Hand-over note after the visit

The customer runs inspection rooms inside other firms' plants and looks after the equipment with its own fitters. It wants a bridge coordinate measuring machine for these rooms, 60 a year.

**Work:** castings and machined housings. The probe must reach 900 mm across, 1,300 mm along and 700 mm up. Parts 950 mm wide and 650 mm high must pass under the bridge with the probe fitted. The table takes 1,000 kg, set down within 200 mm of the middle of the measuring space.

**Measuring:** length error within 0.02 mm, tested to ISO 10360-2, with a 1 µm readout. Their touch probes weigh up to 0.1 kg and have an M8 thread. The probe must point down, or level in any direction. Their fixtures need M10 threads on a 250 mm grid.

**Motion:** 250 mm/s in both level directions and 200 mm/s vertically, reached within 0.6 s.

**Room:** 20 ± 2 °C, some dust, a factory floor that shakes. The machine must stay within 1.9 m wide, 2.5 m long and 3.8 m high, moving parts included, and weigh no more than 4.5 t without the work.

**Supplies:** their control cabinet stands beside the machine and gives 48, 24 and 5 V through one plug. Shop air is 6 bar, at most 100 normal litres a minute.

**Safety and service:** nothing may drop when power or air fails. Drive parts that wear must be changed on site with hand tools, without lifting the bridge.

**Cost:** 45,000 euros to build, without cabinet and software.

Our shop saws, turns, mills, grinds, cuts and bends sheet, and welds. Regular suppliers cast, forge, extrude, mould and form plastics, print, cut stone, heat-treat, plate and paint.

## Design

**1. What the brief asks in forces**

250 mm/s in 0.6 s is 0.42 m/s². I estimate 307 kg for everything that moves along the table, 47 kg for what moves across and 12.4 kg for the vertical ram. That needs 128 N, 20 N and, at 0.33 m/s², 4 N. The static load is 1,000 kg on the table. The worst blow is the bridge running into its end stop: 0.5 × 307 × 0.25² = 9.6 J.

**2. The bridge moves and the work stands still**

A moving table must be at least 1,300 long and travel 1,300, so it sweeps 2,600, over the 2.5 m limit. It would also have to accelerate the work: 1,000 kg × 0.42 = 420 N. A moving bridge needs 128 N whatever lies on the table.

**3. A granite table that is also the guide**

The slab is 1,540 × 2,040 × 370 and weighs 3,165 kg. At 500 thick it would weigh 4.3 t, and the machine would pass 4.5 t. The Y guide is cut into its right edge. A bolted steel rail would outgrow the stone by about 22 µm over 2,040 mm and 2 K, and bend it.

Three rubber mounts carry the slab, so it can't rock or be twisted by the floor. The single left one takes most: 1,664 kg of granite, about 140 of bridge and 667 of work at the allowed 200 mm offset, or 24 kN of its 25. Two more jacks stand 2 mm clear against tipping.

**4. Air pads, and one guided leg**

The belt pulls at the right leg alone. A rolling guide under the left leg with 40 N of drag would yaw the bridge by 40 × 1.39 = 56 N m, and reverse with each change of direction. Air pads have no such drag.

- There are 28 pads. In each opposed set one side is rigid and the other sprung.
- The Y side pads stand 560 apart. At the drive's 450 N peak, acting about 0.83 m from the centre of mass, each sees 450 × 0.83 / 0.56 = 670 N. Springs of 920 N keep them loaded.
- The ring grooves are only 0.02 to 0.045 deep, because air stored under a pad makes it hammer.
- 56 jets of 0.15 mm pass at most 1.16 normal litres a minute each at 5 bar, 65 in all.

**5. A beam that doesn't twist**

The ram hangs 242 in front of the beam's centre, so the carriage twists it with at most 47 × 9.81 × 0.242 = 112 N m. A 255 × 320 steel box with 6 mm walls turns 3.7 µrad at mid-span, which is 4.7 µm at the lowest stylus position. A box of half the width and height twists eight times as much, 38 µm, and uses up the whole error.

Beam and ways are both steel. On an aluminium beam the 1,564 mm front way would differ by about 37 µm for 2 K.

**6. Ram, balance and brake**

The ram is a steel tube ground to 70 square with 3.5 mm walls. Fully down it stands 871 below its lower pads, where 1 N bends it about 2 µm. The 3.8 m ceiling allows a one-piece ram of 1,356 in a tower.

A counterweight would add 12 kg to the carriage and double the vertical inertia. A 25 mm air cylinder inside the ram does the job: 412 mm² × 0.3 MPa = 124 N against 122 N of weight. A spring-applied rod lock of 490 N grips when its air goes.

Balance and lock both hang on one wire, and if it broke, the ram could fall on a hand. So a second wire with 2 mm of slack runs from a plate on the rod to the same arm on the mast. Wire and arm together give an estimated 640 N/mm, and the caught ram pulls them with 122 × (1 + √(1 + 2 × 2 × 640 / 122)) = 690 N. The wire holds 3,000 N. The arm, 60 wide and 6 thick, is weakest across its two screw holes: it sees 690 × 62 / 294 = 146 N/mm² there and yields at about 160. That is too close on an estimated stiffness: the arm must be thickened, or pass a drop test before release.

**7. Drives**

A 25 mm ball screw with 5 mm lead would need 3,000 rpm for 250 mm/s, and at 1.6 m long it whips near 1,500. A 10 mm lead would run right at that limit. Toothed belts cost less. All three axes share one reducer design, an 8:1 belt stage taken as 90 % efficient.

| Axis | Needs | Motor and belt give | Motor speed |
|---|---|---|---|
| Y | 128 N | 0.5 × 8 × 0.9 / 0.0159 = 226 N | 1,200 rpm |
| X | 20 N | 0.22 × 8 × 0.9 / 0.0159 = 100 N | 1,200 rpm |
| Z | 4 N, plus 12 N if the balance is 10 % off | 0.22 × 8 × 0.9 / 0.0286 = 55 N | 530 rpm |

The motors allow 3,000 rpm. The pulley shafts run in two 6001 bearings, and nine belt teeth share the 450 N peak at each end of the Y clamp, 50 N a tooth before preload. The preload must still be set and added. Thin links pull the slides and give sideways, so belt errors don't reach the pads.

Past each end of travel lie 24 mm. The switch opens after 2, and the damper is met after 4. Over its 20 mm stroke the bridge's damper brakes with 480 N and takes 9.6 J of its 40.

**8. Probe head and other bought parts**

A hand-set head with 360° swivel and 105° tilt covers every direction asked. A motor-driven head would need a fourth and fifth drive, which the cost aim doesn't allow. Also bought are the granite, motors, toothed pulleys, belts, scales, readers, dampers, valves and cylinder.

**9. Lines and the stop loop**

Power, signal and air run through a drag chain beside the table, up the right leg, through the beam and through a second chain to the carriage. A free loop in the tower feeds the ram. Pressure switches, overtravel switches and the safety relay lie in one loop. When it opens, the drives drop and the rod lock grips.

**10. Making, at 60 a year**

- Legs, beam and plinth: laser-cut S235, bent and welded. Legs and beam are stress relieved before machining. The beam is two channels, since a closed box can't be folded.
- Ways: S355 bar and tube, welded on, then ground and hard chromed. The ram is made from the same tube.
- Saddle, foot frame, carriage plate and top: sand-cast A356, with 3° draft in the pockets and 8 mm floors.
- Pads: aluminium, turned or milled, hard anodised, then lapped. Grinding alone leaves errors as large as the film.
- Most small mounts and clamps: milled or sawn 6061.
- Carriage and tower covers: vacuum-formed ABS with 14 mm edges, flat backs cut from ABS sheet, and a folded aluminium cover behind the tower. Injection moulds wouldn't pay back on 60 sets.
- Foot caps and probe box: printed PA12, without tools.
- Housing: bent DC01, with vacuum-formed ABS ends. Its long inner sheets have 9 × 5.8 slots to take up the spacing of the granite's threads.

**11. Assembly**

1. Weld the plinth, set the jacks, lower the granite and level it.
2. Bond inserts and Y scale; fit service panel, inlet panel and Y drive.
3. Build the legs with their pads; lower the left one onto the granite and run the right one on from the front.
4. Bolt on the finished beam; fit the X drive.
5. Hang the carriage from the front and close it from above and behind.
6. Fit the mast and the lower stop, lower the ram through its pads, then fit upper stop, belt, cylinder wire and catch wire.
7. Connect the lines on beam and carriage; fit the carriage and tower covers, then the head, the band, the lower drag chain and the housing's covers.

For belt service, the side panel comes off with seven screws for Y, and the hood and tower covers for Z. The X belt's guard lies between beam and carriage. In one piece it couldn't come forward, and the carriage would have to come off first, even to retension the belt. So it is split at mid-span, and each half comes forward while the carriage stands at the other end: there the carriage's middle is 450 from the split and its hood reaches 332, which leaves 118. Each half has two screws in front and one inside the beam, behind the end cover. To change the belt, the hood comes off as well, for the two screws of the carriage's link; then the carriage is pushed to the right and the link comes forward with the belt.

**12. Check against the brief**

- Measuring space 900 × 1,300 × 700: met, the axes travel just that between their switches.
- Part 950 × 650: met, with 1,056 of free table between the left leg and the guide housing, and 733 under the raised stylus.
- 1,000 kg on the table: not yet sure, with about 3 % left on the left mount and masses partly estimated. Weigh slab and bridge before release, or take a stronger mount. The work must not be set further left.
- Length error 0.02 mm: not shown. At 2 K the Y tape, bonded to granite, is off by 14 µm over 1,300 against steel and 45 against aluminium. Temperature sensors to correct this aren't in the model yet; they must be added and all errors summed before the ISO 10360-2 test.
- Dust: the Y guide is covered and the air filtered. The beam's ways, the ram and the left foot's track on the granite lie open and need wiping; how often is to be tested.
- 1 µm readout, M8 probe, M10 grid, probe directions, one plug to the cabinet: met, by 1 µm readers, 20 inserts, the head in section 8 and a 48-pole socket.
- Speed and 0.6 s: met by calculation. Y has 98 N left for its turning parts and the drag of cover band, chain and belts, which is to be measured.
- Size: met, 1,686 × 2,261 × 3,427 of 1,900 × 2,500 × 3,800, with the carriage's nose at its front stop and without loose leads.
- Mass: 3.8 t estimated, met; to be weighed.
- Air: met, 65 normal litres a minute for the pads and 412 mm² × 200 mm/s × 4 bar absolute = 20 more while the ram rises, 85 of 100.
- Nothing drops: met for loss of air or power. Balance and lock both hang on one wire, so that wire must be inspected, and the catch wire with it. If the first breaks, the second is to catch the ram after 2 mm, once its arm is proven.
- Worn drive parts changed on site: met for Y and for the Z belt and motor. The Z reducer's screws face the ram with 18 free, so a shortened hex key must be tried there. For the X belt and reducer the carriage stays on, with 450 − 332 = 118 between its hood and the half of the guard that comes off; their change is to be tested with hand tools.
- 45,000 euros: not costed; to be priced before release. Belts, folded steel, formed covers and the hand-set head serve it.

**Weak spots that stay open**

- The bridge is estimated to sway at 14 Hz, which is low for a shaking floor. Measure it on the first machine, and ask the customer how the floor shakes; near 14 Hz the legs must be stiffer.
- X and Y have no brake. The cabinet must brake their motors through resistors, or the bridge coasts some 240 mm at 40 N of drag. The customer has yet to confirm it.
- The guide pads see 1,590 N at peak and are estimated to ground at 1,700. The rear saddle pad sees an estimated 2,060 N and grounds at about 2,200. The first pads go through a load test. If they ground, the Y peak must be cut to 226 N, which puts 920 + 335 = 1,255 N on a guide pad.

design.py (build123d, millimetres) builds the pieces and their assembly, and ends with product, the parts list, where each made piece names the folder of its shop programs. Its other words: bodies: what moves as one, the first standing still; joins: how the copies of a body hold; joints: a tree, each at 0 in the pose drawn; holds_by: the pair that keeps a setting, or hand, or load; stops: copies that meet at the end of a range; couples: gears, screws, belts and cables; followers: pushed along until they touch; cables: drawn only; order: each copy with the way it comes from, and how far; show: about six seconds of the product at work; carries: the load of its use; yearly: how many are made in a year; spec: the ratings, loads, sizes and flows of such a product; drives: what moves each axis; tools: tool points with their payload; tolerances: datums, sizes and fits that matter, by piece. Part 1 of 5:

FILE: design.py
"""Moving-bridge coordinate measuring machine on air bearings, travel 900 x 1300 x 700."""

import math
from collections import defaultdict
from typing import NamedTuple

from build123d import *


UP, DOWN, LEFT, RIGHT, FRONT, BACK = (0, 0, 1), (0, 0, -1), (-1, 0, 0), (1, 0, 0), (0, -1, 0), (0, 1, 0)
SIDES = (-1, 1)


def at(point, way=UP, x=None):
    """A place whose z points along way."""
    return Location(Plane(point, x_dir=x, z_dir=way))


class Screws(NamedTuple):
    """A pattern of like screws. Each place is the face under a head; grip is what the screw passes before its thread."""

    head: str
    d: int
    length: int
    grip: float
    places: list

    def on(self, *frames):
        return self._replace(places=[frame * place for frame in frames for place in self.places])

    def within(self, frame):
        return self.on(frame.inverse())


def screws(d, length, grip, way, points, head="Cap"):
    return Screws(head, d, length, grip, [at(point, way) for point in points])


class Pad(NamedTuple):
    """An air pad. Its place lies on the way, z away from it and x toward the air fitting; nut is the locknut's height. Without springs it is rigid."""

    place: Location
    nut: float
    springs: str = ""
    piece: str = "Air pad"

    def on(self, frame):
        return self._replace(place=frame * self.place)


# ---------------------------------------------------------------- standard sizes
PITCH = {2: 0.4, 3: 0.5, 4: 0.7, 5: 0.8, 6: 1, 8: 1.25, 10: 1.5, 24: 3}
CLEARANCE = {3: 3.4, 4: 4.5, 5: 5.5, 6: 6.6, 8: 9, 10: 11}
CAP_HEAD = {3: (5.5, 2.5), 4: (7, 3), 5: (8.5, 4), 6: (10, 5), 8: (13, 6), 10: (16, 8)}  # across, key
BUTTON_HEAD = {3: (5.7, 1.65, 2), 4: (7.6, 2.2, 2.5), 5: (9.5, 2.75, 3), 8: (14, 4.4, 5)}  # across, high, key
THIN, MEDIUM, SHEET, PLATE = 1.5, 2, 3, 6
BEND_RADIUS = {THIN: 2, MEDIUM: 2.5, SHEET: 4, PLATE: 9}
SPACER, STANDOFF, BOARD, LEAD_IN = 14, 10, 1.6, 0.3
PRESS_NUTS, NUT_SHANK, NUT_KNURL = {3: (4.5, 7, 2.3), 4: (5.5, 8, 3.6)}, 0.9, 0.04  # hole, across, high
BOND, SEAM = 0.1, 0.5  # a glue line, and the gap between two covers
DOWEL_D, DOWEL_IN, DOWEL_OUT = 6, 10, 6
GROMMETS = {"Small grommet": (12, PLATE), "Medium grommet": (20, PLATE), "Large grommet": (50, PLATE), "Skirt grommet": (50, THIN)}  # hole, wall
FORM_RADIUS, VALLEY_RADIUS = 14, 6  # on formed covers
NECK = 16  # panel parts have an M16 x 1 neck
PANEL_HOLE = NECK + 0.5

# ---------------------------------------------------------------- axes
BRIDGE_Y, CARRIAGE_X = 1180, 10
X_HALF = 450
Y_TRAVEL, X_TRAVEL, Z_TRAVEL = (-810, 490), (-X_HALF - CARRIAGE_X, X_HALF - CARRIAGE_X), (-570, 130)  # what is measured in

# ---------------------------------------------------------------- end stops
# A slide touches the switch's plunger at the end of its travel, opens it 2 further on, and meets the damper after 4.
# From 250 mm/s the bridge's damper takes 9.6 J with 480 N; the dampers' bodies are the hard stops.
DAMPER_LEAD, DAMPER_STROKE, DAMPER_PITCH = 4, 20, 1.5
OVERTRAVEL = DAMPER_LEAD + DAMPER_STROKE
Y_RANGE, X_RANGE, Z_RANGE = ((low - OVERTRAVEL, high + OVERTRAVEL) for low, high in (Y_TRAVEL, X_TRAVEL, Z_TRAVEL))  # the stylus stops 9 over the table
DAMPERS, DAMPER_PROUD = {"Damper": (14, 75), "Bridge damper": (20, 100)}, 20  # thread, length
SWITCH_D, SWITCH_L, SWITCH_TRAVEL, PLUNGER_D, PLUNGER_GUIDE = 12, 40, 25, 6, 10
DAMPER_AT, SWITCH_AT = (Pos(s * 14, -27, 0) for s in SIDES)  # on a stop angle
STOP_ANGLE_SCREWS = screws(5, 12, PLATE, FRONT, [(s * 16, -PLATE, -36) for s in SIDES])

# ---------------------------------------------------------------- air pads
# At 5 bar a lift pad carries its 600 to 900 N on a film of 9 to 5 um, a small pad the 320 N of its springs on 8 um, and a ram pad half of that on 11 um.
# The saddle's two lift pads also take the hold-down springs and the bridge's pitching: they are wider, and thicker so that they stay flat.
# A guide pad is as thick, and with its bowing grounds at 1700 N; its springs load it with 920 N, and the Y drive's peak adds or takes 670.
FILM, PAD_H, PAD_RIM, PAD_BOSS, THICK_PAD_H = 0.01, 16, 12, 24, 19
PAD_L, OBLONG_W = {"Air pad": 50, "Lift pad": 80, "Saddle pad": 100, "Ram pad": 50, "Guide pad": 90}, {"Ram pad": 30, "Guide pad": 64}
OBLONG_H = {"Ram pad": PAD_H, "Guide pad": THICK_PAD_H}
PORT_Z, PORT_DEPTH, FITTING, LONGEST_GALLERY = 6, 6, 15, 50
# A round-bottomed groove in the lapped face spreads the air. It is shallow, because a pad that stores air under its face hammers.
RING_DEPTH = {"Air pad": 0.02, "Lift pad": 0.035, "Saddle pad": 0.045, "Ram pad": 0.02, "Guide pad": 0.04}
RING_BALL, RING_CORNER = 1, 3
RING_INSET = dict.fromkeys(PAD_L, 10) | {"Saddle pad": 15, "Guide pad": 12}
JET_D, JET_L, JET_BORE, JET_SINK = 2, 3, 0.15, 0.1
BALL, SEAT_D, SEAT_H, SEAT_MOUTH, SEAT_VENT, SEAT_PLAY = 10, 12, 6, 9, 3, 0.04  # the seat is bonded, so that it doesn't bend the pad
SLEEVE_D, SLEEVE_L, SLEEVE_GRIP, SLEEVE_RECESS = 14, 9, 0.1, (16, 3)  # a silicone sleeve over seat and screw keeps pad, ball and springs together
CLOCK_PIN, CLOCK_HOLE, CLOCK_HOLES = (3, 20), (3.5, 6), [Pos(s * 9, s * 10, PAD_H) for s in SIDES]  # a pin keeps an oblong pad straight
ADJUSTER_D, ADJUSTER_PITCH, ADJUSTER_L, ADJUSTER_CHAMFER, ADJUSTER_NOSE = 16, 1, 42, 0.8, 5
CUP_D, CUP_DEPTH, CUP_RELIEF, DRIVER_SLOT, DRIVER_DEPTH = 10.1, 4.3, 10, 3, 2
SPRING_SCREW_L, SPRING_CUP, SPANNER_END = 44, (10.2, 7.5), (12, 4)  # a spanner turns it where a wall stands behind
CUP_POINT = CUP_D / 2 / math.tan(math.radians(59))
LIGHT, HEAVY = "Disc springs", "Guide springs"
DISC_BORE, DISC_STACKS = 5.2, {LIGHT: 1.7, HEAVY: 3.15}
BALL_Z = FILM + PAD_H - SEAT_MOUTH / 2 + BALL / 2 * math.sqrt(2)
DISC_Z = BALL_Z + math.sqrt(BALL**2 - DISC_BORE**2) / 2
RIGID_Z = BALL_Z + BALL / 2 / math.sin(math.radians(59)) - CUP_POINT - CUP_DEPTH
PAD_ROOM, CASTING, CAST_FLOOR, CAST_DRAFT = 21, 28, 8, 3
HOLDING_D = 6.6  # holes by which a casting is screwed down for milling

# ---------------------------------------------------------------- table
TABLE_TOP, TABLE_BOTTOM, TABLE_L, TABLE_LEFT, TABLE_RIGHT, TABLE_SIDE = 650, 280, 2040, -800, 500, 680
RAIL_X, RAIL_Z, GROOVE_Z = (566, 740), (520, 590), 505  # the guide cut into the granite
INSERT_D, INSERT_L, INSERT_SINK, INSERT_GRID, INSERT_THREAD = 20, 30, 0.5, 250, 10  # M10 clamping inserts
INSERTS = [Pos(i * INSERT_GRID, 550 + j * INSERT_GRID, TABLE_TOP - INSERT_SINK - INSERT_L) for i in range(-2, 2) for j in range(5)]
# The slab is lifted in slings under its overhanging ends, without the bridge; the bushes only centre the slings' spreaders.
BUSH_D, BUSH_BORE, BUSH_L, BUSH_DEPTH, BUSH_X, BUSH_Z = 92, 60, 40, 30, -30, 465
BUSHES = [at((BUSH_X, BUSH_L, BUSH_Z), FRONT), at((BUSH_X, TABLE_L - BUSH_L, BUSH_Z), BACK)]
NAME_PLATE, NAME_PLATE_AT = (230, 70), at((-542, 0, 590), FRONT, RIGHT)
GUARD_H, GUARD_LAP, REAR_GUARD_L = 57, 40, 1050
SCREW_SLOT = (9, 5.8)  # long, wide (ISO 273 coarse, M5): under the screw heads of the guards, the inner rail and the inner skirt
SIDE_GUARD_AT = at((TABLE_LEFT, TABLE_L / 2, TABLE_TOP), UP, BACK)
REAR_GUARD_AT = Pos(BUSH_X, TABLE_L, TABLE_TOP)
SIDE_GUARD_SCREWS = screws(5, 12, SHEET, BACK, [(x, SHEET, -25) for x in (-900, -300, 300, 900)], "Button")
REAR_GUARD_SCREWS = screws(5, 12, SHEET, BACK, [(x, SHEET, -25) for x in (-450, 0, 450)], "Button")

# ---------------------------------------------------------------- plinth and supports
PLINTH_X, PLINTH_Y, PLINTH_H, PLINTH_RETURN = (-790, 490), (280, TABLE_L - 280), 268, 60
PLINTH_W, PLINTH_L = PLINTH_X[1] - PLINTH_X[0], PLINTH_Y[1] - PLINTH_Y[0]
SILL, SILL_X = (100, 60, 6, 10), (-500, 400)  # wide, high, wall, corner
JACK_POST_D, JACK_POST_H, JACK_D, JACK_THREAD, JACK_HEAD = 70, 110, 24, 40, 15
SUPPORT_Y = (450, TABLE_L - 450)  # 22% in from the ends
JACK_WINDOW_Z = (165, 245)  # windows for the spanner
SUPPORTS = [(SILL_X[0], TABLE_L / 2), *((SILL_X[1], y) for y in SUPPORT_Y)]
ANTI_TIP, ANTI_TIP_GAP, ISOLATOR_H = [(SILL_X[0], y) for y in SUPPORT_Y], 2, 40

# ---------------------------------------------------------------- guide housing; its frames have x = 0 on the granite's side
HOUSING_HALF, HOUSING_TOP, HOUSING_KNEE, HOUSING_BOTTOM, HOUSING_CHAMFER = 180, 665, 160, 85, 55
HOUSING_PAST, HOUSING_NOSE, CAP_Z, COVER_WALL = 17, 85, (593, 668), 3
HOUSING_L = TABLE_L + 2 * (HOUSING_PAST - SEAM)
SLOT_X = (-123, 106)  # the opening that the band closes
HOUSING = Pos(TABLE_SIDE, TABLE_L / 2, 0)
ENDS = [Pos(TABLE_SIDE, 0, 0), at((TABLE_SIDE, TABLE_L, 0), UP, LEFT)]
END_FACETS = [
    [(0, -HOUSING_NOSE, 0), (100, -HOUSING_NOSE, 0), (0, -HOUSING_NOSE, 100)],
    [(HOUSING_HALF, -HOUSING_PAST, 0), (HOUSING_HALF, -HOUSING_PAST, 100), (HOUSING_HALF - 4, -HOUSING_NOSE, 0)],
    [(0, -HOUSING_PAST, CAP_Z[1]), (100, -HOUSING_PAST, CAP_Z[1]), (0, -HOUSING_NOSE, CAP_Z[1] - 4)],
    [(HOUSING_HALF, -HOUSING_PAST, HOUSING_KNEE), (HOUSING_HALF - HOUSING_CHAMFER, -HOUSING_PAST, HOUSING_BOTTOM), (HOUSING_HALF - 5, -HOUSING_NOSE, HOUSING_KNEE)],
    [(0, -HOUSING_PAST, HOUSING_BOTTOM), (100, -HOUSING_PAST, HOUSING_BOTTOM), (0, -HOUSING_NOSE, HOUSING_BOTTOM + 4)],
    [(0, -HOUSING_NOSE, 145), (100, -HOUSING_NOSE, 145), (0, 20 - HOUSING_NOSE, HOUSING_BOTTOM)],
]
END_FRAME_Z = (165, 636)
END_FRAME_SCREWS = screws(8, 20, PLATE, FRONT, [(s * 40, -PLATE, z) for s in SIDES for z in (538, 572)])
END_FRAME_PORTS = [at((s * 95, 0, 560), BACK) for s in SIDES]
SKIRT_PORT = at((THIN - HOUSING_HALF, 820, 220), RIGHT, BACK)  # for the lines from the inlet panel
SKIRT_LINES = {"earth": (2, -16, 0), "power": (7, -8, -7), "control": (7, -8, 7), "joystick": (5, 2, 0), "air": (8, 12, 0)}  # across, beside, above
ROLLER_D, ROLLER_HALF, ROLLER_Y, ROLLER_Z = 40, 120, -42, (150, 641)
ROLLER_SCREWS = screws(6, 16, SHEET, RIGHT, [(SHEET, ROLLER_Y, z) for z in ROLLER_Z])
BAND_X, BAND_T = (-116, 99), 1  # it leaves 7 on each side, too little for a finger
BAND_HOLE = 40  # inside the foot, over each lift pad's screw
BAND_UNDER = ROLLER_Z[1] + ROLLER_D / 2
POST_D, POST_L = 20, HOUSING_NOSE - COVER_WALL - PLATE
COVER_SCREWS = screws(5, 16, PLATE, BACK, [(s * 150, 0, z) for s in SIDES for z in (210, 545)])
CAP_SCREWS = screws(5, 16, PLATE, BACK, [(s * 150, 0, 620) for s in SIDES])
INNER_RAIL_SCREWS = screws(5, 12, THIN, RIGHT, [(THIN - HOUSING_HALF, y, 622) for y in (-900, -300, 300, 900)], "Button")
SKIRT_SCREWS = screws(5, 12, THIN, DOWN, [(70 - HOUSING_HALF, y, TABLE_BOTTOM - THIN) for y in (-900, 0, 900)], "Button")
TRAY_W, TRAY_L, PANEL_BRACKET_L = HOUSING_HALF - THIN, 840, 30
TRAY_AT = Pos(TABLE_SIDE, 720, 320)
PANEL_BRACKETS = [Pos(TABLE_SIDE, 24, 440), Pos(TABLE_SIDE, TABLE_L - 24, 440), Pos(TABLE_SIDE, 1690, 320)]
BRACKET_SCREW = screws(6, 16, SHEET, RIGHT, [(SHEET, 0, 55)])
PANEL_SCREW = screws(4, 8, THIN, RIGHT, [(HOUSING_HALF, 0, 24)], "Button")
TRAY_STATIONS = [Pos(0, s * 320, 0) for s in SIDES]
PANEL_STATIONS = PANEL_BRACKETS + [TRAY_AT * station for station in TRAY_STATIONS]
PANEL_LUG, PANEL_LUGS = (20, 16, 30), [Pos(TABLE_SIDE, y, 560) for y in (8, TABLE_L - 8)]
Y_SWITCH_AT = at((0, 0, 617), BACK, RIGHT)
Y_DAMPERS = [at((s * 146, 0, 582), BACK, UP) for s in SIDES]  # each end takes the one that lies in the granite's groove

# ---------------------------------------------------------------- reducers and belts
# A reducer's frame: z = 0 on its mounting face, z into the housing, the motor along x.
PULLEY_TEETH, RAM_PULLEY_TEETH, WHEEL_TEETH, PINION_TEETH = 20, 36, 144, 18  # HTD 5M and HTD 3M; six teeth of the pinion are in mesh
PULLEY_D, RAM_PULLEY_D, WHEEL_D, PINION_D = 30.7, 56.2, 136.7, 16.4
BELT_PITCH, GROOVE_5M, GROOVE_3M, GROOVE_FLARE = 5, (3.2, 2.2), (1.9, 1.3), 12  # wide, deep
BELT_W, BELT_T, BELT_OFF, SHORT_BELT_W, SHORT_BELT_T = 15, 2, 3.5, 15, 1.2  # belts without their teeth
PULLEY_Z, WHEEL_Z, HUB_D, HUB_END, COLLAR_D, SHAFT_D = (-27, -7), (27, 44), 28, 56, 16, 12
KEY, KEY_L, KEY_SEAT, KEYWAY, HUB_PLAY = 4, 16, 2.5, 1.8, 0.04  # DIN 6885 for a shaft of 12
KEYS = [at((SHAFT_D / 2 - KEY_SEAT, 0, sum(span) / 2), RIGHT, UP) for span in (PULLEY_Z, (WHEEL_Z[0], HUB_END))]
REDUCER_H, MOTOR_X, MOTOR_Z, MOTOR_D, MOTOR_FLANGE, MOTOR_SHAFT = 24, 125, 50, 57, 6, 6
BRIDGE_MOTOR_L, AXIS_MOTOR_L, ARMATURE_D = 150, 110, 32
WHEEL_ROOM, PINION_ROOM = MOTOR_X - 11, 44
REDUCER_OUTLINE = [(-44, 30), (MOTOR_X - 35, 30), (MOTOR_X - 19, 42), (MOTOR_X + 15, 42)]  # one side
BEARINGS = {"6001": (12, 17.1, 28, 8), "608": (8, 12.5, 22, 7)}  # bore, inner ring, outside, width
RING_PRESS, CIRCLIP, CIRCLIP_GROOVE = 0.01, (29.4, 24.4, 1.2), (29.4, 1.3)  # DIN 472 for a bore of 28
REDUCER_SEAT, JOURNAL_D = BEARINGS["6001"][2] - RING_PRESS, SHAFT_D + RING_PRESS
CIRCLIPS = [Pos(0, 0, BEARINGS["6001"][3]), at((0, 0, REDUCER_H - BEARINGS["6001"][3]), DOWN)]
REDUCER_SCREWS = screws(5, 16, PLATE, DOWN, [(s * 36, t * 23, -PLATE) for s in SIDES for t in SIDES])
MOTOR_SCREWS = screws(5, 16, MOTOR_FLANGE, UP, [(MOTOR_X, s * 34, MOTOR_Z + MOTOR_FLANGE) for s in SIDES])
IDLER_Z, IDLER_FLANGE, IDLER_RIM, IDLER_FOOT, TENSION_SLOT = (1, 21), 1.5, 3, 4, (20, 8.5)
IDLER_CLIP, IDLER_CLIP_GROOVE, IDLER_CLIP_Z = (23, 18.6, 1), (23, 1.1), IDLER_FOOT + 2 * BEARINGS["608"][3]  # DIN 472 for a bore of 22
PULLEY_SPACER, SPACER_FLANGE = (12, 8.2), (18, 3)  # across, hole; the flange that bridges the slot: across, high
# Behind its plate a return pulley's axle screws into a slider, which a draw screw pulls toward an anchor.
SLIDER_X, SLIDER_W, ANCHOR_X, ANCHOR_W, TENSIONER_Z, DRAW_THREAD = (-30, 10), 16, (-50, -38), 40, (-PLATE - 20, -PLATE), 22
DRAW_SCREW = screws(5, 35, SLIDER_X[0] - ANCHOR_X[0], LEFT, [(ANCHOR_X[0], 0, -17)])
ANCHOR_SCREWS = screws(5, 16, PLATE, UP, [(sum(ANCHOR_X) / 2, s * 13, 0) for s in SIDES])
JAW_TEETH, JAW_Y, JAW_Z = 18, (-6, 11.5), (2, 22)  # the belt clamp: y = 0 on the belt's toothed side
JAW_L = JAW_TEETH * BELT_PITCH
JAW_GROOVES = [Pos((k + 0.5) * BELT_PITCH - JAW_L / 2, GROOVE_5M[0] / 2 - GROOVE_5M[1], 0) for k in range(JAW_TEETH)]
JAW_SCREWS = screws(5, 12, MEDIUM, BACK, [(s * 3.5 * BELT_PITCH, JAW_Y[1] + MEDIUM, BELT_OFF + BELT_W / 2) for s in SIDES])

# ---------------------------------------------------------------- small bought units
READER, READER_HOLES, READER_THREAD, TAPE = (44, 16, 20), (-16, 16), 12, 0.3  # each reader rides 0.7 over its tape; on X and Z a shim is ground to suit
MANIFOLD, MANIFOLD_PORTS = (84, 24, 16), (-24, -12, 0, 12, 24)
MANIFOLD_SCREWS = screws(4, 16, 9, UP, [(s * 36, s * 7, 9) for s in SIDES])
CLEAT, CLEAT_PITCH = (52, 12, 13), 11
CHAIN_END_Y, CHAIN_FLOOR, CHAIN_H, CHAIN_BAND, CHAIN_RADIUS = (-40, 8), 5, 22, 8, 75  # a chain's end link lies under the cleat
CHAIN_MIDDLE = CHAIN_FLOOR + CLEAT[2] / 2
CLEAT_SCREWS = screws(4, 25, CHAIN_FLOOR + CLEAT[2], UP, [(s * 21, 0, CHAIN_FLOOR + CLEAT[2]) for s in SIDES])
SAFETY_RELAY, RELAY_SCREWS = (22.5, 96, 100), screws(4, 12, 4, UP, [(0, s * 55, 4) for s in SIDES])
LUG_SCREWS = screws(4, 12, 4, UP, [(0, s * 28, 4) for s in SIDES])
EARTH_SCREW = screws(4, 8, 1, UP, [(0, 0, 1)], "Button")
JUNCTION_BOARD, LINK_BOARD, PROBE_BOARD, BOARD_INSET = (130, 90), (100, 80), (84, 36), 5
JUNCTION_PLUGS = {"power in": (-38, -34), "control": (10, -34), "joystick": (50, -20), "Y motor": (48, 34), "power": (-40, 34), "signal": (2, 34),
                  "valve": (54, 18), "pressure": (54, 6), "front": (-54, 14), "rear": (54, -6), "safety": (28, 4)}
LINK_PLUGS = {"power in": (-26, 30), "signal in": (16, 30), "power": (-26, -30), "signal": (16, -30), "motor": (-30, 4), "brake": (42, 0),
              "X reader": (-10, 10), "Y reader": (10, 10), "Z reader": (30, 10), "low": (-10, -10), "high": (10, -10), "pressure": (30, -10)}
PROBE_PLUGS = {"signal": (-20, 0), "probe": (26, 0)}


def reader_screws(length, grip):
    return screws(4, length, grip, DOWN, [(x, 0, -grip) for x in READER_HOLES])


def board_holes(size):
    return [(s * (size[0] / 2 - BOARD_INSET), t * (size[1] / 2 - BOARD_INSET)) for s in SIDES for t in SIDES]


def standoffs(size):
    return screws(3, 6, 0, UP, [(x, y, 0) for x, y in board_holes(size)])


def board_screws(size, height):
    return screws(3, 6, BOARD, UP, [(x, y, height + BOARD) for x, y in board_holes(size)])


# ---------------------------------------------------------------- service panel in the housing, and inlet panel on the table's rear face
SERVICE_AT, SERVICE_L, SERVICE_Z = Pos(TABLE_SIDE + SPACER, 1410, 190), 480, (50, 235)
SERVICE_SCREWS = screws(5, 25, SHEET + SPACER, RIGHT, [(SHEET, s * 225, z) for s in SIDES for z in (110, 220)])
JUNCTION_AT, RELAY_AT, VALVE_AT, BEARING_SWITCH_AT = (at((SHEET, y, z), RIGHT, BACK) for y, z in ((-130, 110), (40, 130), (160, 185), (90, 185)))
BASE_EARTH_AT = at((SHEET, -20, 70), RIGHT, FRONT)
INLET_PANEL, INLET_PANEL_AT = (280, 240), at((250, TABLE_L + SPACER + SHEET, TABLE_BOTTOM), BACK, LEFT)
INLET_PANEL_SCREWS = screws(5, 25, SHEET + SPACER, UP, [(s * 125, y, 0) for s in SIDES for y in (30, 105)])
FILTER_AT, INLET_AT, JOYSTICK_SOCKET_AT, SOCKET_AT = Pos(80, 70, 0), *(Pos(x, -60, 0) for x in (20, -30, -90))
SOCKET_D = 36

# ---------------------------------------------------------------- legs; a leg's frame is at the middle of its foot, on the table top
LEG_X, LEG_HALF = 672, 112
LEG_IN = LEG_HALF - SHEET
LEFT_LEG, RIGHT_LEG = (Pos(s * LEG_X, BRIDGE_Y, TABLE_TOP) for s in SIDES)
TOE, HEEL, HEM, LEG_TOP = -355, 345, 18, 1150
LEG_FRONT = [(TOE, HEM), (TOE, 88), (-195, 138), (-60, 138), (-60, LEG_TOP)]
LEG_BACK = [(190, LEG_TOP), (HEEL, 140), (HEEL, HEM)]
FLOOR_LAP = 22  # the right leg's floor reaches up behind the shin
INSTEP = math.degrees(math.atan2(LEG_FRONT[2][1] - LEG_FRONT[1][1], LEG_FRONT[2][0] - TOE))
INSTEP_AT = Pos(0, *LEG_FRONT[1]) * Rot(INSTEP, 0, 0)
LIFT_X, PAD_SPREAD, FRAME_HALF = 64, 280, 330
PLUG_D, PLUG_HOLE, PLUG_Y = 72, 60, 79
SOLE_T, SOLE_HALF, LEG_CAP_T, BEAM_SEAT_T, LEG_GAP = 11.5, 240, 14.5, 5.5, 10  # the joint faces are ground after welding
FOOT_Z, SADDLE_Z = PAD_ROOM, RAIL_Z[1] + PAD_ROOM - TABLE_TOP
FOOT_AT, SADDLE_AT = LEFT_LEG * Pos(0, 0, FOOT_Z), RIGHT_LEG * Pos(0, 0, SADDLE_Z)
SOLE_SCREWS = screws(10, 40, CASTING, DOWN, [(s * 70, t * 205, 0) for s in SIDES for t in SIDES])
SOLE_DOWELS = [Pos(0, s * 205, CASTING) for s in SIDES]
HATCH, HATCH_AT = (136, 68), at((0, 272, 102), RIGHT, BACK)  # on the left leg's inner side
HEEL_HATCH_AT = at((0, HEEL, 70), BACK, RIGHT)  # behind the rear pad's screw
HATCH_SCREWS = screws(4, 8, THIN, UP, [(s * 58, 0, THIN) for s in SIDES], "Button")
BAND_JAW, BAND_FOAM = 6, 4  # the foam is 6 thick when free
BAND_SCREWS = screws(4, 12, BAND_JAW, FRONT, [(x, TOE - BAND_JAW, HEM + 7) for x in (-90, 0, 90)], "Button")
TOE_CAP_X, TOE_CAP_L, TOE_CAP_TOP = (-108, 5), 135, 165
RIBBED_X, RIBBED_L, RIBBED_TOP, RIB_PITCH, RIB_COUNT, RIBBED_CAP_H = (-10, 112), 105, 196, 18, 6, 68
PRINT_WALL, COVER_LUG, TOE_PLATE_TOP, TOE_STEP = 2.5, 5, 85, (-30, 4)
SPIGOT_INSET, SPIGOT_L, BARB, BARB_BACK = 4.3 + PRINT_WALL, 23, (0.7, 20, 4), 1  # the ribbed hood's cap; a barb: proud, wide, high
TOE_CAP_SCREWS = screws(4, 12, COVER_LUG, UP, [(sum(TOE_CAP_X) / 2 + s * 30, 156, COVER_LUG) for s in SIDES], "Button").on(INSTEP_AT)
RIBBED_SCREWS = screws(4, 12, COVER_LUG, UP, [(sum(RIBBED_X) / 2 + s * 43, 70, COVER_LUG) for s in SIDES], "Button").on(INSTEP_AT)

# ---------------------------------------------------------------- Y guide and drive
SADDLE_X, SADDLE_PAD_X = (-155, 117), -54
SADDLE_POCKETS = [((-141, -25), (24, 188)), ((-13, 84), (34, 188)), ((-141, 45), (222, 248)), ((-38, 82), (260, 316))]  # mirrored in y
FOOT_POCKETS = [((-92, -6), (7, 188)), ((6, 92), (30, 188)), ((-92, 38), (222, 316))]
SADDLE_HOLDING, FOOT_HOLDING = ([(x, s * 160) for x in across for s in SIDES] for across in ((-110, 50), (-60, 60)))
CABLE_HOLE, CABLE_SLOT_AT = 12, (LEG_IN - 3.5, 155)
TUBE_HOLE = 24
# A cheek's frame lies on the side of its way, under the middle of the pad, x outward.
CHEEK_T, CHEEK_W, CHEEK_TOP, WAY_HALF, HOOK_PAD, HOOK_REACH = 22, 50, 56, 35, -28, -46
CHEEK_SCREWS = [(PAD_ROOM + CHEEK_T / 2, s * 15) for s in SIDES]
RAIL_MID = sum(RAIL_Z) / 2
CHEEKS = [at((RAIL_X[0], BRIDGE_Y + s * PAD_SPREAD, RAIL_MID), UP, LEFT) for s in SIDES]
HOOKS = [Pos(RAIL_X[1], BRIDGE_Y + s * PAD_SPREAD, RAIL_MID) for s in SIDES]


def cheek_screws(length, grip):
    return screws(8, length, grip, UP, [(x, y, CHEEK_TOP + grip) for x, y in CHEEK_SCREWS])


def side_pad(toward=1, springs="", piece="Guide pad"):
    return Pad(at((0, 0, 0), RIGHT, (0, toward, 0)), PAD_ROOM + CHEEK_T, springs, piece)


def under_pad(toward=1):
    return Pad(at((HOOK_PAD, 0, -WAY_HALF), DOWN, (0, toward, 0)), PAD_ROOM + CHEEK_T, LIGHT)


def lift_pads(x, piece="Lift pad"):
    return [Pad(at((x, s * PAD_SPREAD, -PAD_ROOM), UP, (0, -s, 0)), PAD_ROOM + CASTING, piece=piece) for s in SIDES]


SADDLE_PADS = lift_pads(SADDLE_PAD_X, "Saddle pad")
SADDLE_CHEEK_SCREWS = cheek_screws(45, CASTING).on(*CHEEKS, *HOOKS)
Y_READER_AT, Y_MANIFOLD_AT = at((56, 0, 0), DOWN, BACK), at((-32, 0, 0), DOWN, RIGHT)
Y_SCALE = (1400, 8, TAPE)
Y_SWITCH_TIP, Y_DAMPER_PROUD = BRIDGE_Y + Y_TRAVEL[0] - FRAME_HALF, BRIDGE_Y + Y_RANGE[0] - PAD_SPREAD - CHEEK_W / 2
Y_SHELF_Z, Y_PULLEYS = 420, (200, 1820)
Y_PULLEY_X = LEG_X + SADDLE_X[1] - JAW_Y[1] - PULLEY_D / 2
Y_IDLER_BRACKET_AT, Y_DRIVE_BRACKET_AT = (Pos(TABLE_SIDE, y, Y_SHELF_Z) for y in Y_PULLEYS)
Y_BRACKET_SCREWS = screws(8, 20, PLATE, RIGHT, [(PLATE, s * 32, 37) for s in SIDES])
Y_REDUCER = at((Y_PULLEY_X, Y_PULLEYS[1], Y_SHELF_Z), DOWN, BACK)
Y_IDLER = at((Y_PULLEY_X, Y_PULLEYS[0], Y_SHELF_Z + PLATE), UP, BACK)
Y_JAW = at((Y_PULLEY_X + PULLEY_D / 2, BRIDGE_Y, Y_SHELF_Z + PLATE), UP, FRONT)
Y_LINK_SCREWS = screws(8, 20, MEDIUM, RIGHT, [(SADDLE_X[1] + MEDIUM, s * 40, CASTING / 2) for s in SIDES])
HANGER_W, HANGER_DROP, HANGER_SHELF = 40, 155, 66
HANGER_SCREWS = screws(5, 12, SHEET, RIGHT, [(SHEET, s * 11, 0) for s in SIDES])
HANGER_CLEAT = Pos(35, 0, SHEET - HANGER_DROP)
Y_HANGER_AT = Pos(SADDLE_X[1], 75, CASTING / 2)
TRAY_CLEAT = Pos(144, 370, SHEET)

# ---------------------------------------------------------------- beam; its frame is at the middle of its lower front edge
BEAM_HALF, BEAM_D, BEAM_H, BEAM_FRONT = 782, 255, 320, -65
BEAM = Pos(0, BRIDGE_Y + BEAM_FRONT, TABLE_TOP + LEG_TOP + LEG_GAP)
BEAM_RIBS, RIB_RIM = (-BEAM_HALF, -283, 277, BEAM_HALF - PLATE), 22
RIB_GAP = 0.5  # between a rib and each flange of the channels, closed by the weld
LEG_CAP_AT = Pos(0, LEG_FRONT[-1][0] + SHEET, LEG_TOP + LEG_GAP - BEAM_SEAT_T - LEG_CAP_T)
# The screws stand close to the walls of leg and beam, so that the plates between don't flex
LEG_SCREWS = screws(10, 25, BEAM_SEAT_T + PLATE, UP, [(s * 70, y, LEG_CAP_T + BEAM_SEAT_T + PLATE) for s in SIDES for y in (17, 215)])
LEG_SCREW_ACCESS = CAP_HEAD[LEG_SCREWS.d][0] + 1
LEG_DOWELS = [Pos(s * 88, 80, LEG_CAP_T) for s in SIDES]
BEAM_SEATS = [BEAM.inverse() * leg * LEG_CAP_AT for leg in (LEFT_LEG, RIGHT_LEG)]
BEAM_SCREWS = LEG_SCREWS.on(LEFT_LEG * LEG_CAP_AT, RIGHT_LEG * LEG_CAP_AT)
BEAM_ENDS = [at((s * BEAM_HALF, BEAM_D / 2, BEAM_H / 2), (s, 0, 0), (0, s, 0)) for s in SIDES]
BEAM_END_SCREWS = screws(4, 8, MEDIUM, UP, [(s * 108, t * 110, MEDIUM) for s in SIDES for t in SIDES], "Button")
WAY_PROUD, TOP_WAY_HALF = 10, 590
FRONT_WAY, UPRIGHT_WAY = (2 * BEAM_HALF, WAY_PROUD, 60), (2 * TOP_WAY_HALF, 38, 50)
LIFT_WAY, LIFT_WAY_Y = (1400, 60, 28), 80
SQUARE, SQUARE_TUBE = 70, (75, 75, 6, 12)  # the ram and the rear way, and the tube that they are milled and ground from
REAR_WAY_L, REAR_WAY_Z = 1020, 318
X_PULLEY_X, X_BELT_Z = 690, 104
X_REDUCER = at((X_PULLEY_X, PLATE, X_BELT_Z), BACK, LEFT)
X_IDLER = at((-X_PULLEY_X, 0, X_BELT_Z), FRONT, RIGHT)
BELT_GUARD_X, BELT_GUARD_Z, BELT_GUARD_OFF, BELT_GUARD_OPEN = (-794, 778), (66, 127), 25, 600
BELT_GUARD_SCREWS = screws(5, 16, PLATE, BACK, [(s * 763, PLATE, 82) for s in SIDES])
GUARD_STANDOFFS = screws(3, 6, 0, FRONT, [(s * x, 0, X_BELT_Z) for s in SIDES for x in (15, 375)])  # they keep the guard 3 clear of the belt clamp
GUARD_FACE_SCREWS = screws(3, 6, THIN, UP, [(0, 0, BELT_GUARD_OFF + THIN)], "Button").on(*GUARD_STANDOFFS.places)
X_SCALE, X_SCALE_AT, SCALE_SEAT = (1280, 8, TAPE), (105, 147), (1280, 8, 10)
STOP_HOOD_H, STOP_HOOD_FRONT, STOP_HOOD_L = 38, 10, {-1: 162, 1: 192}
STOP_HOOD_SCREWS = {s: screws(5, 12, SHEET, BACK, [(s * x, BEAM_D + SHEET, -42) for x in (35, 125)]) for s in SIDES}
STOP_HOODS = {s: Pos(s * TOP_WAY_HALF, 0, BEAM_H) for s in SIDES}
X_STOP_X, X_STOP_Y = 540, 185
X_STOPS = [at((s * X_STOP_X, X_STOP_Y, BEAM_H), (-s, 0, 0), (0, s, 0)) for s in SIDES]
X_TRAY_AT, X_TRAY_L = Pos(-190, BEAM_D, 30), 720
X_TRAY_SCREWS = screws(5, 12, SHEET, BACK, [(x, SHEET, 48) for x in (-320, 0, 320)])
X_TRAY_CLEAT = at((300, 80, SHEET), UP, FRONT)
BEAM_PORT, LEG_PORT = (240, 70), 175  # cable ways
TRUNK_PORTS = [at((BEAM_PORT[0], BEAM_D, BEAM_PORT[1]), BACK), *(Pos(s * LEG_X, LEG_PORT, PLATE) for s in SIDES)]
SWITCH_PORTS = [Pos(s * LEG_X, LEG_PORT, BEAM_H) for s in SIDES]
BEAM_BOARD_AT, BEAM_MANIFOLD_AT, BEAM_EARTH_AT = (at((x, BEAM_D - PLATE, z), FRONT, RIGHT) for x, z in ((690, 200), (590, 90), (590, 200)))

# ---------------------------------------------------------------- carriage; its frame is on the ram's axis, level with the beam's underside
RAM_AHEAD = 115
CARRIAGE = BEAM * Pos(CARRIAGE_X, -RAM_AHEAD, 0)
RAM_HALF = SQUARE / 2
CAGE = RAM_HALF + PAD_ROOM
PLATE_BACK, PLATE_TOP, PLATE_BOTTOM = CAGE + CASTING, 374, -3
CARRIAGE_PLATE_AT = at((0, PLATE_BACK, 0), FRONT, RIGHT)
PLATE_OUTLINE = [(248, PLATE_BOTTOM), (248, 110), (152, 300), (152, PLATE_TOP)]
PLATE_POCKETS = [[(84, 11), (196, 11), (196, 128), (84, 128)], [(84, 166), (202, 166), (126, 318), (84, 318)],
                 [(6, 50), (72, 50), (72, 132), (6, 132)], [(14, 168), (72, 168), (72, 282), (14, 282)]]  # mirrored in x
TOP_T = 20
TOP_AT = Pos(0, 0, PLATE_TOP)
REAR_HOOK = at((0, RAM_AHEAD + BEAM_D + SQUARE, REAR_WAY_Z), UP, BACK)
TOP_END = REAR_HOOK.position.Y + PAD_ROOM + CHEEK_T
TOP_OUTLINE = [(68, CAGE), (68, 170), (234, 202), (234, 248), (125, 325), (84, 410), (84, TOP_END)]
TOP_POCKETS = [[(6, 146), (50, 146), (78, 215), (78, 284), (6, 284)], [(6, 316), (114, 316), (72, 404), (6, 404)]]
PLATE_HOLDING, TOP_HOLDING = ([(s * x, y) for x, y in side for s in SIDES] for side in (((140, 28), (105, 270)), ((28, 175), (60, 345))))
LIFT_Y, LIFT_PAD_X, TOP_PAD_X, LOW_PAD_X = RAM_AHEAD + LIFT_WAY_Y + LIFT_WAY[1] / 2, 200, 90, 220
LIFT_Z = BEAM_H + LIFT_WAY[2]
X_FRONT_PADS = [Pad(at((s * x, RAM_AHEAD - WAY_PROUD, z), FRONT, toward), PAD_ROOM + CASTING) for s in SIDES
                for x, z, toward in ((LOW_PAD_X, 33, (-s, 0, 0)), (TOP_PAD_X, BEAM_H + UPRIGHT_WAY[2] / 2, DOWN))]
X_LIFT_PADS = [Pad(at((s * LIFT_PAD_X, LIFT_Y, LIFT_Z), UP, (-s, 0, 0)), PLATE_TOP + TOP_T - LIFT_Z) for s in SIDES]
X_REAR_PADS = [side_pad(1, LIGHT, "Air pad").on(REAR_HOOK), under_pad(-1).on(REAR_HOOK)]
TOP_SCREWS = screws(8, 25, 11, UP, [(s * 20, CAGE + CASTING / 2, PLATE_TOP + 11) for s in SIDES])
TOP_DOWELS = [Pos(s * 38, CAGE + CASTING / 2, PLATE_TOP) for s in SIDES]
REAR_HOOK_SCREWS = cheek_screws(35, TOP_T).on(REAR_HOOK)
DOG, DOG_AT = (2 * (X_STOP_X - DAMPER_PROUD - OVERTRAVEL - X_HALF), 40, 45), Pos(0, RAM_AHEAD + X_STOP_Y, PLATE_TOP - 45)
DOG_SCREWS = screws(8, 35, TOP_T, UP, [(s * 34, 0, DOG[2] + TOP_T) for s in SIDES])
X_READER_AT, X_READER_SCREWS = at((X_SCALE_AT[0], PLATE_BACK + MEDIUM, X_SCALE_AT[1]), BACK, RIGHT), reader_screws(40, CASTING + MEDIUM)
X_MANIFOLD_AT, Z_MANIFOLD_AT = at((0, PLATE_BACK, 220), BACK, UP), at((-131, CAGE, 147), FRONT, RIGHT)
X_LINK_X, PLATE_TUBE_HOLES, DOG_TUBE_HOLE = -68, [(-40, 184), (-40, 268)], (20, 35)
X_JAW = at((X_LINK_X, RAM_AHEAD, X_BELT_Z + PULLEY_D / 2), FRONT, RIGHT)
X_LINK_SCREWS = screws(4, 35, CASTING, FRONT, [(X_LINK_X + s * 11, CAGE, 152) for s in SIDES])
X_HANGER_AT = at((54, TOP_END, PLATE_TOP + TOP_T / 2), UP, BACK)
X_HANGER_DROP = 204
X_HANGER_CLEAT = at((-33, 0, SHEET - X_HANGER_DROP), UP, LEFT)
POCKET_FLOOR = PLATE_BACK - CAST_FLOOR
CARRIAGE_BOARD_AT, BALANCE_SWITCH_AT = (at((s * 140, POCKET_FLOOR, 72), FRONT, RIGHT) for s in (1, -1))
BRAKE_VALVE_AT, CARRIAGE_EARTH_AT = at((-118, POCKET_FLOOR, 215), FRONT, RIGHT), at((222, CAGE, 75), FRONT, UP)

# ---------------------------------------------------------------- Z guide, drive and balance
TIERS, COLLAR_H, COLLAR_WALL, COLLAR_FRONT = (25, 305), 28, 20, -64
COLLARS = [Pos(0, 0, z) for z in TIERS]
COLLAR_SCREWS = screws(8, 45, CASTING, BACK, [(s * (CAGE + COLLAR_WALL / 2), PLATE_BACK, 0) for s in SIDES])
Z_PLATE_SCREWS = screws(5, 25, COLLAR_WALL, FRONT, [(s * 39, COLLAR_FRONT - COLLAR_WALL, 0) for s in SIDES])
Z_PLATE_HALF, Z_PLATE_PAST, Z_TUBE_HOLES = 48, 22, (85, 245)
RAM_PAD_Y = 17


def tier_pads(toward=UP):
    """Two pads side by side on the left hold the ram against twist. They and the front one are rigid; the right and the rear one are sprung."""
    def pad(way, nut, beside=0, **kind):
        return Pad(at(Vector(way) * RAM_HALF + (0, beside, 0), way, toward), nut, **kind)

    side = PAD_ROOM + COLLAR_WALL
    return [*(pad(LEFT, side, s * RAM_PAD_Y, piece="Ram pad") for s in SIDES), pad(FRONT, COLLAR_WALL - COLLAR_FRONT - RAM_HALF),
            pad(RIGHT, side, springs=LIGHT), pad(BACK, PAD_ROOM + CASTING, springs=LIGHT)]


Z_PADS = [[pad.on(collar) for pad in tier_pads(toward)] for collar, toward in zip(COLLARS, (UP, DOWN))]
Z_WALL, Z_PULLEYS = COLLAR_FRONT + PLATE, (180, 1355)
Z_TUBE_PORTS = [at((0, Z_WALL, z), BACK) for z in Z_TUBE_HOLES]
Z_REDUCER = at((0, COLLAR_FRONT, Z_PULLEYS[0]), FRONT, RIGHT)
Z_IDLER = at((0, Z_WALL + 2 * BELT_OFF + BELT_W, Z_PULLEYS[1]), FRONT, DOWN)
Z_SCALE, Z_SCALE_X, Z_SCALE_FROM = (890, 6, TAPE), -29, -160
Z_READER_AT, Z_READER_SCREWS = at((Z_SCALE_X, Z_WALL + MEDIUM, 100), BACK, DOWN), reader_screws(16, PLATE + MEDIUM)
MAST, MAST_L, MAST_Y, MAST_FOOT_T = (80, 50, 6, 2), 1156, 83, 10  # wide, deep, wall, corner

MAST_FOOT_AT = Pos(0, 0, PLATE_TOP + TOP_T)
MAST_AT = MAST_FOOT_AT * Pos(0, MAST_Y + MAST[1] / 2, MAST_FOOT_T)
MAST_SCREWS = screws(8, 25, MAST_FOOT_T, UP, [(s * 56, y, MAST_FOOT_T) for s in SIDES for y in (70, 120)])
IDLER_ARM_AT = Pos(-MAST[0] / 2, Z_IDLER.position.Y, Z_PULLEYS[1])
IDLER_ARM_SCREWS = screws(5, 12, PLATE, LEFT, [(-PLATE, 144 + s * 12, z) for s in SIDES for z in (-25, 46)])
GALLOWS_AT = Pos(0, MAST_Y, 1550)
GALLOWS_SCREWS = screws(5, 12, PLATE, FRONT, [(s * 18, -PLATE, -48) for s in SIDES])
RAM_END, RAM_TOP, RAM_CAP_T, RAM_PLUG = -276, 1080, 10, 16
RAM_TOP_AT = Pos(0, 0, RAM_TOP)
RAM_BORE, RAM_LEAD_IN = SQUARE_TUBE[0] - 2 * SQUARE_TUBE[2], 1  # the chamfer eases the sprung pads back
RAM_WALL = (SQUARE - RAM_BORE) / 2
RAM_CAP_HALF, RAM_TONGUE = RAM_PULLEY_D / 2 + JAW_Y[1], (24, 72)
RAM_CAP_SCREWS = [screws(4, 12, RAM_WALL, (s, 0, 0), [(s * RAM_HALF, 0, -8)], "Button") for s in SIDES]
RAM_LEAD_HOLES = [(s * 21, 19) for s in SIDES]
# The rod hangs from the mast, and 3 bar over the piston carries the 122 N of ram and head.
CYLINDER_BORE, CYLINDER_NOSE, CYLINDER_L, ROD_D, ROD_PITCH = 25, 22, 820, 10, 1.25  # ISO 6432: M22 x 1.5 nose, M10 x 1.25 rod
ROD_Z, WIRE_STUD = (420, 1315), 8
ROD_IN_SOCKET = 12
# A second, slack wire catches the ram if the first breaks. Its plate is tapped for the rod, and locks it in the first wire's socket.
CATCH_PLATE, CATCH_Y, CATCH_SLACK = (16, 6), 18, 2  # the plate: wide, high
LOCK_SCREWS = screws(4, 12, 4, UP, [(0, s * 25, RAM_CAP_T + 4) for s in SIDES])
Z_JAW = at((RAM_PULLEY_D / 2, Z_WALL, 30), BACK, UP)
Z_LINK_SCREWS = screws(4, 12, MEDIUM, RIGHT, [(RAM_CAP_HALF + MEDIUM, y, RAM_CAP_T / 2) for y in (-22, 2)])
Z_STOPS = [Pos(0, MAST_Y, RAM_TOP + Z_RANGE[0] - DAMPER_PROUD), at((0, MAST_Y, RAM_TOP + RAM_CAP_T + Z_RANGE[1] + DAMPER_PROUD), DOWN, LEFT)]

# ---------------------------------------------------------------- carriage and tower covers
SKIN, TOWER_SKIN, NOSE, HOOD_BACK, CHIN_BACK, WAIST = 3.5, 2.5, -300, 102, PLATE_BACK, 135
CHIN_Z = PLATE_BOTTOM - SKIN
BROW, CROWN = (-170, 344), (HOOD_BACK, 388)
NOSE_FACET = [(0, NOSE, 0), (100, NOSE, 0), (0, NOSE, 100)]
SHOULDER_FACETS = [
    NOSE_FACET,
    [(0, NOSE, 256), (100, NOSE, 256), (0, *BROW)],
    [(0, *BROW), (100, *BROW), (0, *CROWN)],
    [(218, NOSE, 246), (198, NOSE, WAIST), (332, HOOD_BACK, 312)],
    [(218, NOSE, 246), (332, HOOD_BACK, 312), (296, *CROWN)],
]
CHANNEL_HALF, CHANNEL_FLOOR = 62, [(0, NOSE, 244), (100, NOSE, 244), (0, -75, 338)]
CHIN_FACETS = [
    [(0, NOSE + 1, WAIST), (100, NOSE + 1, WAIST), (0, NOSE + 6, 50)],
    [(0, NOSE + 6, 50), (100, NOSE + 6, 50), (0, -100, CHIN_Z)],
    [(0, 0, CHIN_Z), (0, 100, CHIN_Z), (100, 0, CHIN_Z)],
    [(198, NOSE, WAIST), (188, NOSE, 50), (295, CHIN_BACK, WAIST)],
]
APRON = [(186, 52), (204, 236)]  # one side
RAM_WINDOW, WINDOW_CORNER = SQUARE + 6, 6
CHIN_REAR_SCREWS = screws(5, 12, SKIN, DOWN, [(s * 205, CAGE + CASTING / 2, CHIN_Z) for s in SIDES], "Button")
CHIN_FRONT_SCREWS = screws(5, 25, SKIN + SPACER, DOWN, [(s * (CAGE + COLLAR_WALL / 2), -62, CHIN_Z) for s in SIDES], "Button")
HOOD_SLOPE = math.atan2(CROWN[1] - BROW[1], CROWN[0] - BROW[0])
HOOD_UNDER = CROWN[1] - (HOOD_BACK - CAGE) * math.tan(HOOD_SLOPE) - SKIN / math.cos(HOOD_SLOPE)
HOOD_BRACKETS = [Pos(s * 135, CAGE, HOOD_UNDER) for s in SIDES]
HOOD_BRACKET_SCREWS = screws(5, 12, SHEET, FRONT, [(0, -SHEET, z) for z in (-30, -45)])
HOOD_SCREWS = screws(4, 8, SKIN, UP, [(0, -40, SKIN)], "Button").on(Rot(math.degrees(HOOD_SLOPE), 0, 0))
TOWER_FRONT, TOWER_BACK, TOWER_Z = -75, MAST_Y + MAST[1], (390, 1222, 1604)  # foot, cap's edge, top
TOWER_HALF, TOWER_FLARE = (80, 45), 13  # the front's half width at foot and top; the back is wider
CAP_TONGUE, NOTCH_CORNER = (96, 25), 1.5  # the cap's edge steps down across the front: wide, deep
TOWER_FACETS = [
    [(0, TOWER_FRONT, 0), (100, TOWER_FRONT, 0), (0, TOWER_FRONT, 100)],
    [(TOWER_HALF[0], TOWER_FRONT, TOWER_Z[0]), (TOWER_HALF[1], TOWER_FRONT, TOWER_Z[2]), (TOWER_HALF[0] + TOWER_FLARE, TOWER_BACK, TOWER_Z[0])],
    [(0, TOWER_FRONT, TOWER_Z[2]), (100, TOWER_FRONT, TOWER_Z[2]), (0, TOWER_BACK, TOWER_Z[2] + TOWER_FLARE)],
]
TOWER_SCREWS = screws(5, 12, SHEET, BACK, [(0, TOWER_BACK + SHEET, z) for z in (500, 830, 1160)], "Button")
TOWER_CAP_SCREWS = screws(5, 12, SHEET, BACK, [(0, TOWER_BACK + SHEET, z) for z in (1270, 1530)], "Button")
TOWER_TAPER, TOWER_SPLAY = (TOWER_HALF[0] - TOWER_HALF[1]) / (TOWER_Z[2] - TOWER_Z[0]), TOWER_FLARE / (TOWER_BACK - TOWER_FRONT)


def tower_back_half(z):
    return TOWER_HALF[0] + TOWER_FLARE - TOWER_TAPER * (z - TOWER_Z[0])


# Shell and cap come off forward: their backs are screwed to blocks that are bonded inside them
TOWER_BLOCK, TOWER_BLOCK_L = 16, 14
SHELL_BLOCKS, CAP_BLOCKS = ([at((s * (tower_back_half(z) - TOWER_SKIN), TOWER_BACK, z), (-TOWER_TAPER, 0, s), (s, 0, TOWER_TAPER)) for z in heights for s in SIDES]
                            for heights in ((450, 800, 1190), (1245, 1570)))
TOWER_BLOCK_SCREW = screws(4, 12, SHEET, BACK, [(-8, SHEET, 0)], "Button")
REGULATOR_AT, GAUGE_AT = at((0, TOWER_FRONT, 366), FRONT), at((0, TOWER_FRONT, 412), FRONT)
TOP_COVER_HALF, TOP_COVER_Y, TOP_COVER_SKIRT, TOP_COVER_TAIL = 135, (138, 512), 12, 190
TOP_COVER_AT = Pos(0, 0, PLATE_TOP + TOP_T + SPACER + THIN)
TOP_COVER_SCREWS = screws(5, 25, THIN + SPACER, UP, [(s * x, y, 0) for s in SIDES for x, y in ((104, 268), (30, 420))], "Button")
PROBE_BOX, PROBE_BOX_AT, PROBE_BOSS = (112, 50, 70), Pos(112, 30, CHIN_Z - 70), 10
PROBE_BOX_SCREWS = screws(4, 12, SKIN, UP, [(s * 49, 0, PROBE_BOX[2] + SKIN) for s in SIDES])

# ---------------------------------------------------------------- head and probe; their frame is at the pivot
PIVOT_DROP, HEAD_NECK, HEAD_SOCKET = 59, 39, 38
# The lead is drawn out of the ram and plugged into the shank; a set screw from behind clamps the shank by its flat
HEAD_SHANK, SHANK_PLAY, SHANK_FLAT, SET_SCREW, HEAD_PLUG = 16, 0.03, 7, (6, 20), (11, 28, 8, 6)  # the plug: across, long, its thread and that one's length
SET_SCREW_AT = at((0, 0, RAM_PLUG / 2), BACK)
HEAD = CARRIAGE * Pos(0, 0, RAM_END - PIVOT_DROP)
EXTENSION_D, EXTENSION_L, PROBE_D, PROBE_L, STYLUS_L = 24, 132, 13, 30, 20
PROBE_THREAD, PROBE_STUD = 8, 8  # the M8 x 1.25 probe mount
TIP = HEAD_SOCKET + EXTENSION_L + PROBE_L + STYLUS_L

# ---------------------------------------------------------------- on the table
REFERENCE_AT, REFERENCE_D, REFERENCE_BASE_H, REFERENCE_STEM_H = Pos(-INSERT_GRID, 550, TABLE_TOP), 46, 95, 128
RUBBER_FOOT, JOYSTICK_FEET = (10, 3), [Pos(s * 37, y, 0) for s in SIDES for y in (14, 261)]
JOYSTICK_AT, JOYSTICK_BOX = Pos(-172, 112, TABLE_TOP + RUBBER_FOOT[1]) * Rot(0, 0, 6), (98, 275, 55)
JOYSTICK_SCREWS = [screws(3, 6, THIN, (s, 0, 0), [(s * JOYSTICK_BOX[0] / 2, y, 15) for y in (40, 235)], "Button") for s in SIDES]
STICK_AT, SMALL_STICK_AT, STOP_BUTTON_AT = (Pos(x, y, JOYSTICK_BOX[2]) for x, y in ((0, 58), (0, 155), (28, 232)))
GLAND_AT, SELECTOR_AT = at((-14, 0, 32), FRONT, RIGHT), at((24, 0, 32), FRONT, RIGHT)

# ---------------------------------------------------------------- turned outlines: (radius, z), from the bottom up, bores from the top down
def pad_outline(d):
    return [(d / 2 - 0.5, 0), (d / 2, 0.5), (d / 2, PAD_RIM), (PAD_BOSS / 2, PAD_H)]


def chamfered(d, length, size=0.5):
    return [(d / 2 - size, 0), (d / 2, size), (d / 2, length - size), (d / 2 - size, length)]


def adjuster_outline(length):
    r, nose, edge = ADJUSTER_D / 2, SEAT_D / 2, ADJUSTER_CHAMFER
    return [(nose - LEAD_IN, 0), (nose, LEAD_IN), (nose, ADJUSTER_NOSE), (r - edge, ADJUSTER_NOSE), (r, ADJUSTER_NOSE + edge), (r, length - edge), (r - edge, length)]


def seat_bore(d, top, bottom):
    return [(d / 2 + LEAD_IN, top), (d / 2, top - LEAD_IN), (d / 2, bottom)]


def pad_bore(top):
    return seat_bore(SLEEVE_RECESS[0], top, SLEEVE_Z) + seat_bore(SEAT_D, SLEEVE_Z, PAD_H - SEAT_H)


SLEEVE_Z = PAD_H - SLEEVE_RECESS[1]
PAD_OUTLINES = {name: pad_outline(PAD_L[name]) for name in ("Air pad", "Lift pad")} | {"Saddle pad": chamfered(PAD_L["Saddle pad"], THICK_PAD_H)}
IDLER_BORE = seat_bore(BEARINGS["608"][2] - RING_PRESS, IDLER_Z[1], IDLER_FOOT)
SHAFT_OUTLINE = [(JOURNAL_D / 2 - 0.5, PULLEY_Z[0]), (JOURNAL_D / 2, PULLEY_Z[0] + 1), (JOURNAL_D / 2, PULLEY_Z[1]), (COLLAR_D / 2, PULLEY_Z[1]),
                 (COLLAR_D / 2, 0), (JOURNAL_D / 2, 0), (JOURNAL_D / 2, HUB_END - 1), (JOURNAL_D / 2 - 0.5, HUB_END)]
BUSH_MOUTH = [(BUSH_D / 2 - 3, BUSH_L), (BUSH_BORE / 2, BUSH_L - 13), (BUSH_BORE / 2, BUSH_L - BUSH_DEPTH)]
REFERENCE_BASE = [(40, 0), (41, 1), (41, 40), (37, 56), (27, 76), (22, REFERENCE_BASE_H)]
REFERENCE_STEM = [(22, 0), (22, 12), (15, 45), (12, 80), (11, 104), (16, 114), (16, 122), (10, REFERENCE_STEM_H)]
STUD_DEPTH, SPHERE_STUD = 18, (6, 10)


# ================================================================ features
def block(x, y, z, mode=Mode.ADD):
    """A box between two values on each axis."""
    with Locations((min(x), min(y), min(z))):
        return Box(abs(x[1] - x[0]), abs(y[1] - y[0]), abs(z[1] - z[0]), align=Align.MIN, mode=mode)


def rod(d, z0, z1, mode=Mode.ADD):
    with Locations((0, 0, (z0 + z1) / 2)):
        Cylinder(d / 2, abs(z1 - z0), mode=mode)


def bore(d, z0, z1, *places):
    with Locations(*(places or [Pos()])):
        rod(d, z0, z1, Mode.SUBTRACT)


def hexagon(across, z0, z1, mode=Mode.ADD):
    with BuildSketch(Plane.XY.offset(z0)) as flats:
        RegularPolygon(across / 2, 6, major_radius=False)
    extrude(flats.sketch, amount=z1 - z0, mode=mode)


def rectangle(u, v):
    return [(u[0], v[0]), (u[1], v[0]), (u[1], v[1]), (u[0], v[1])]
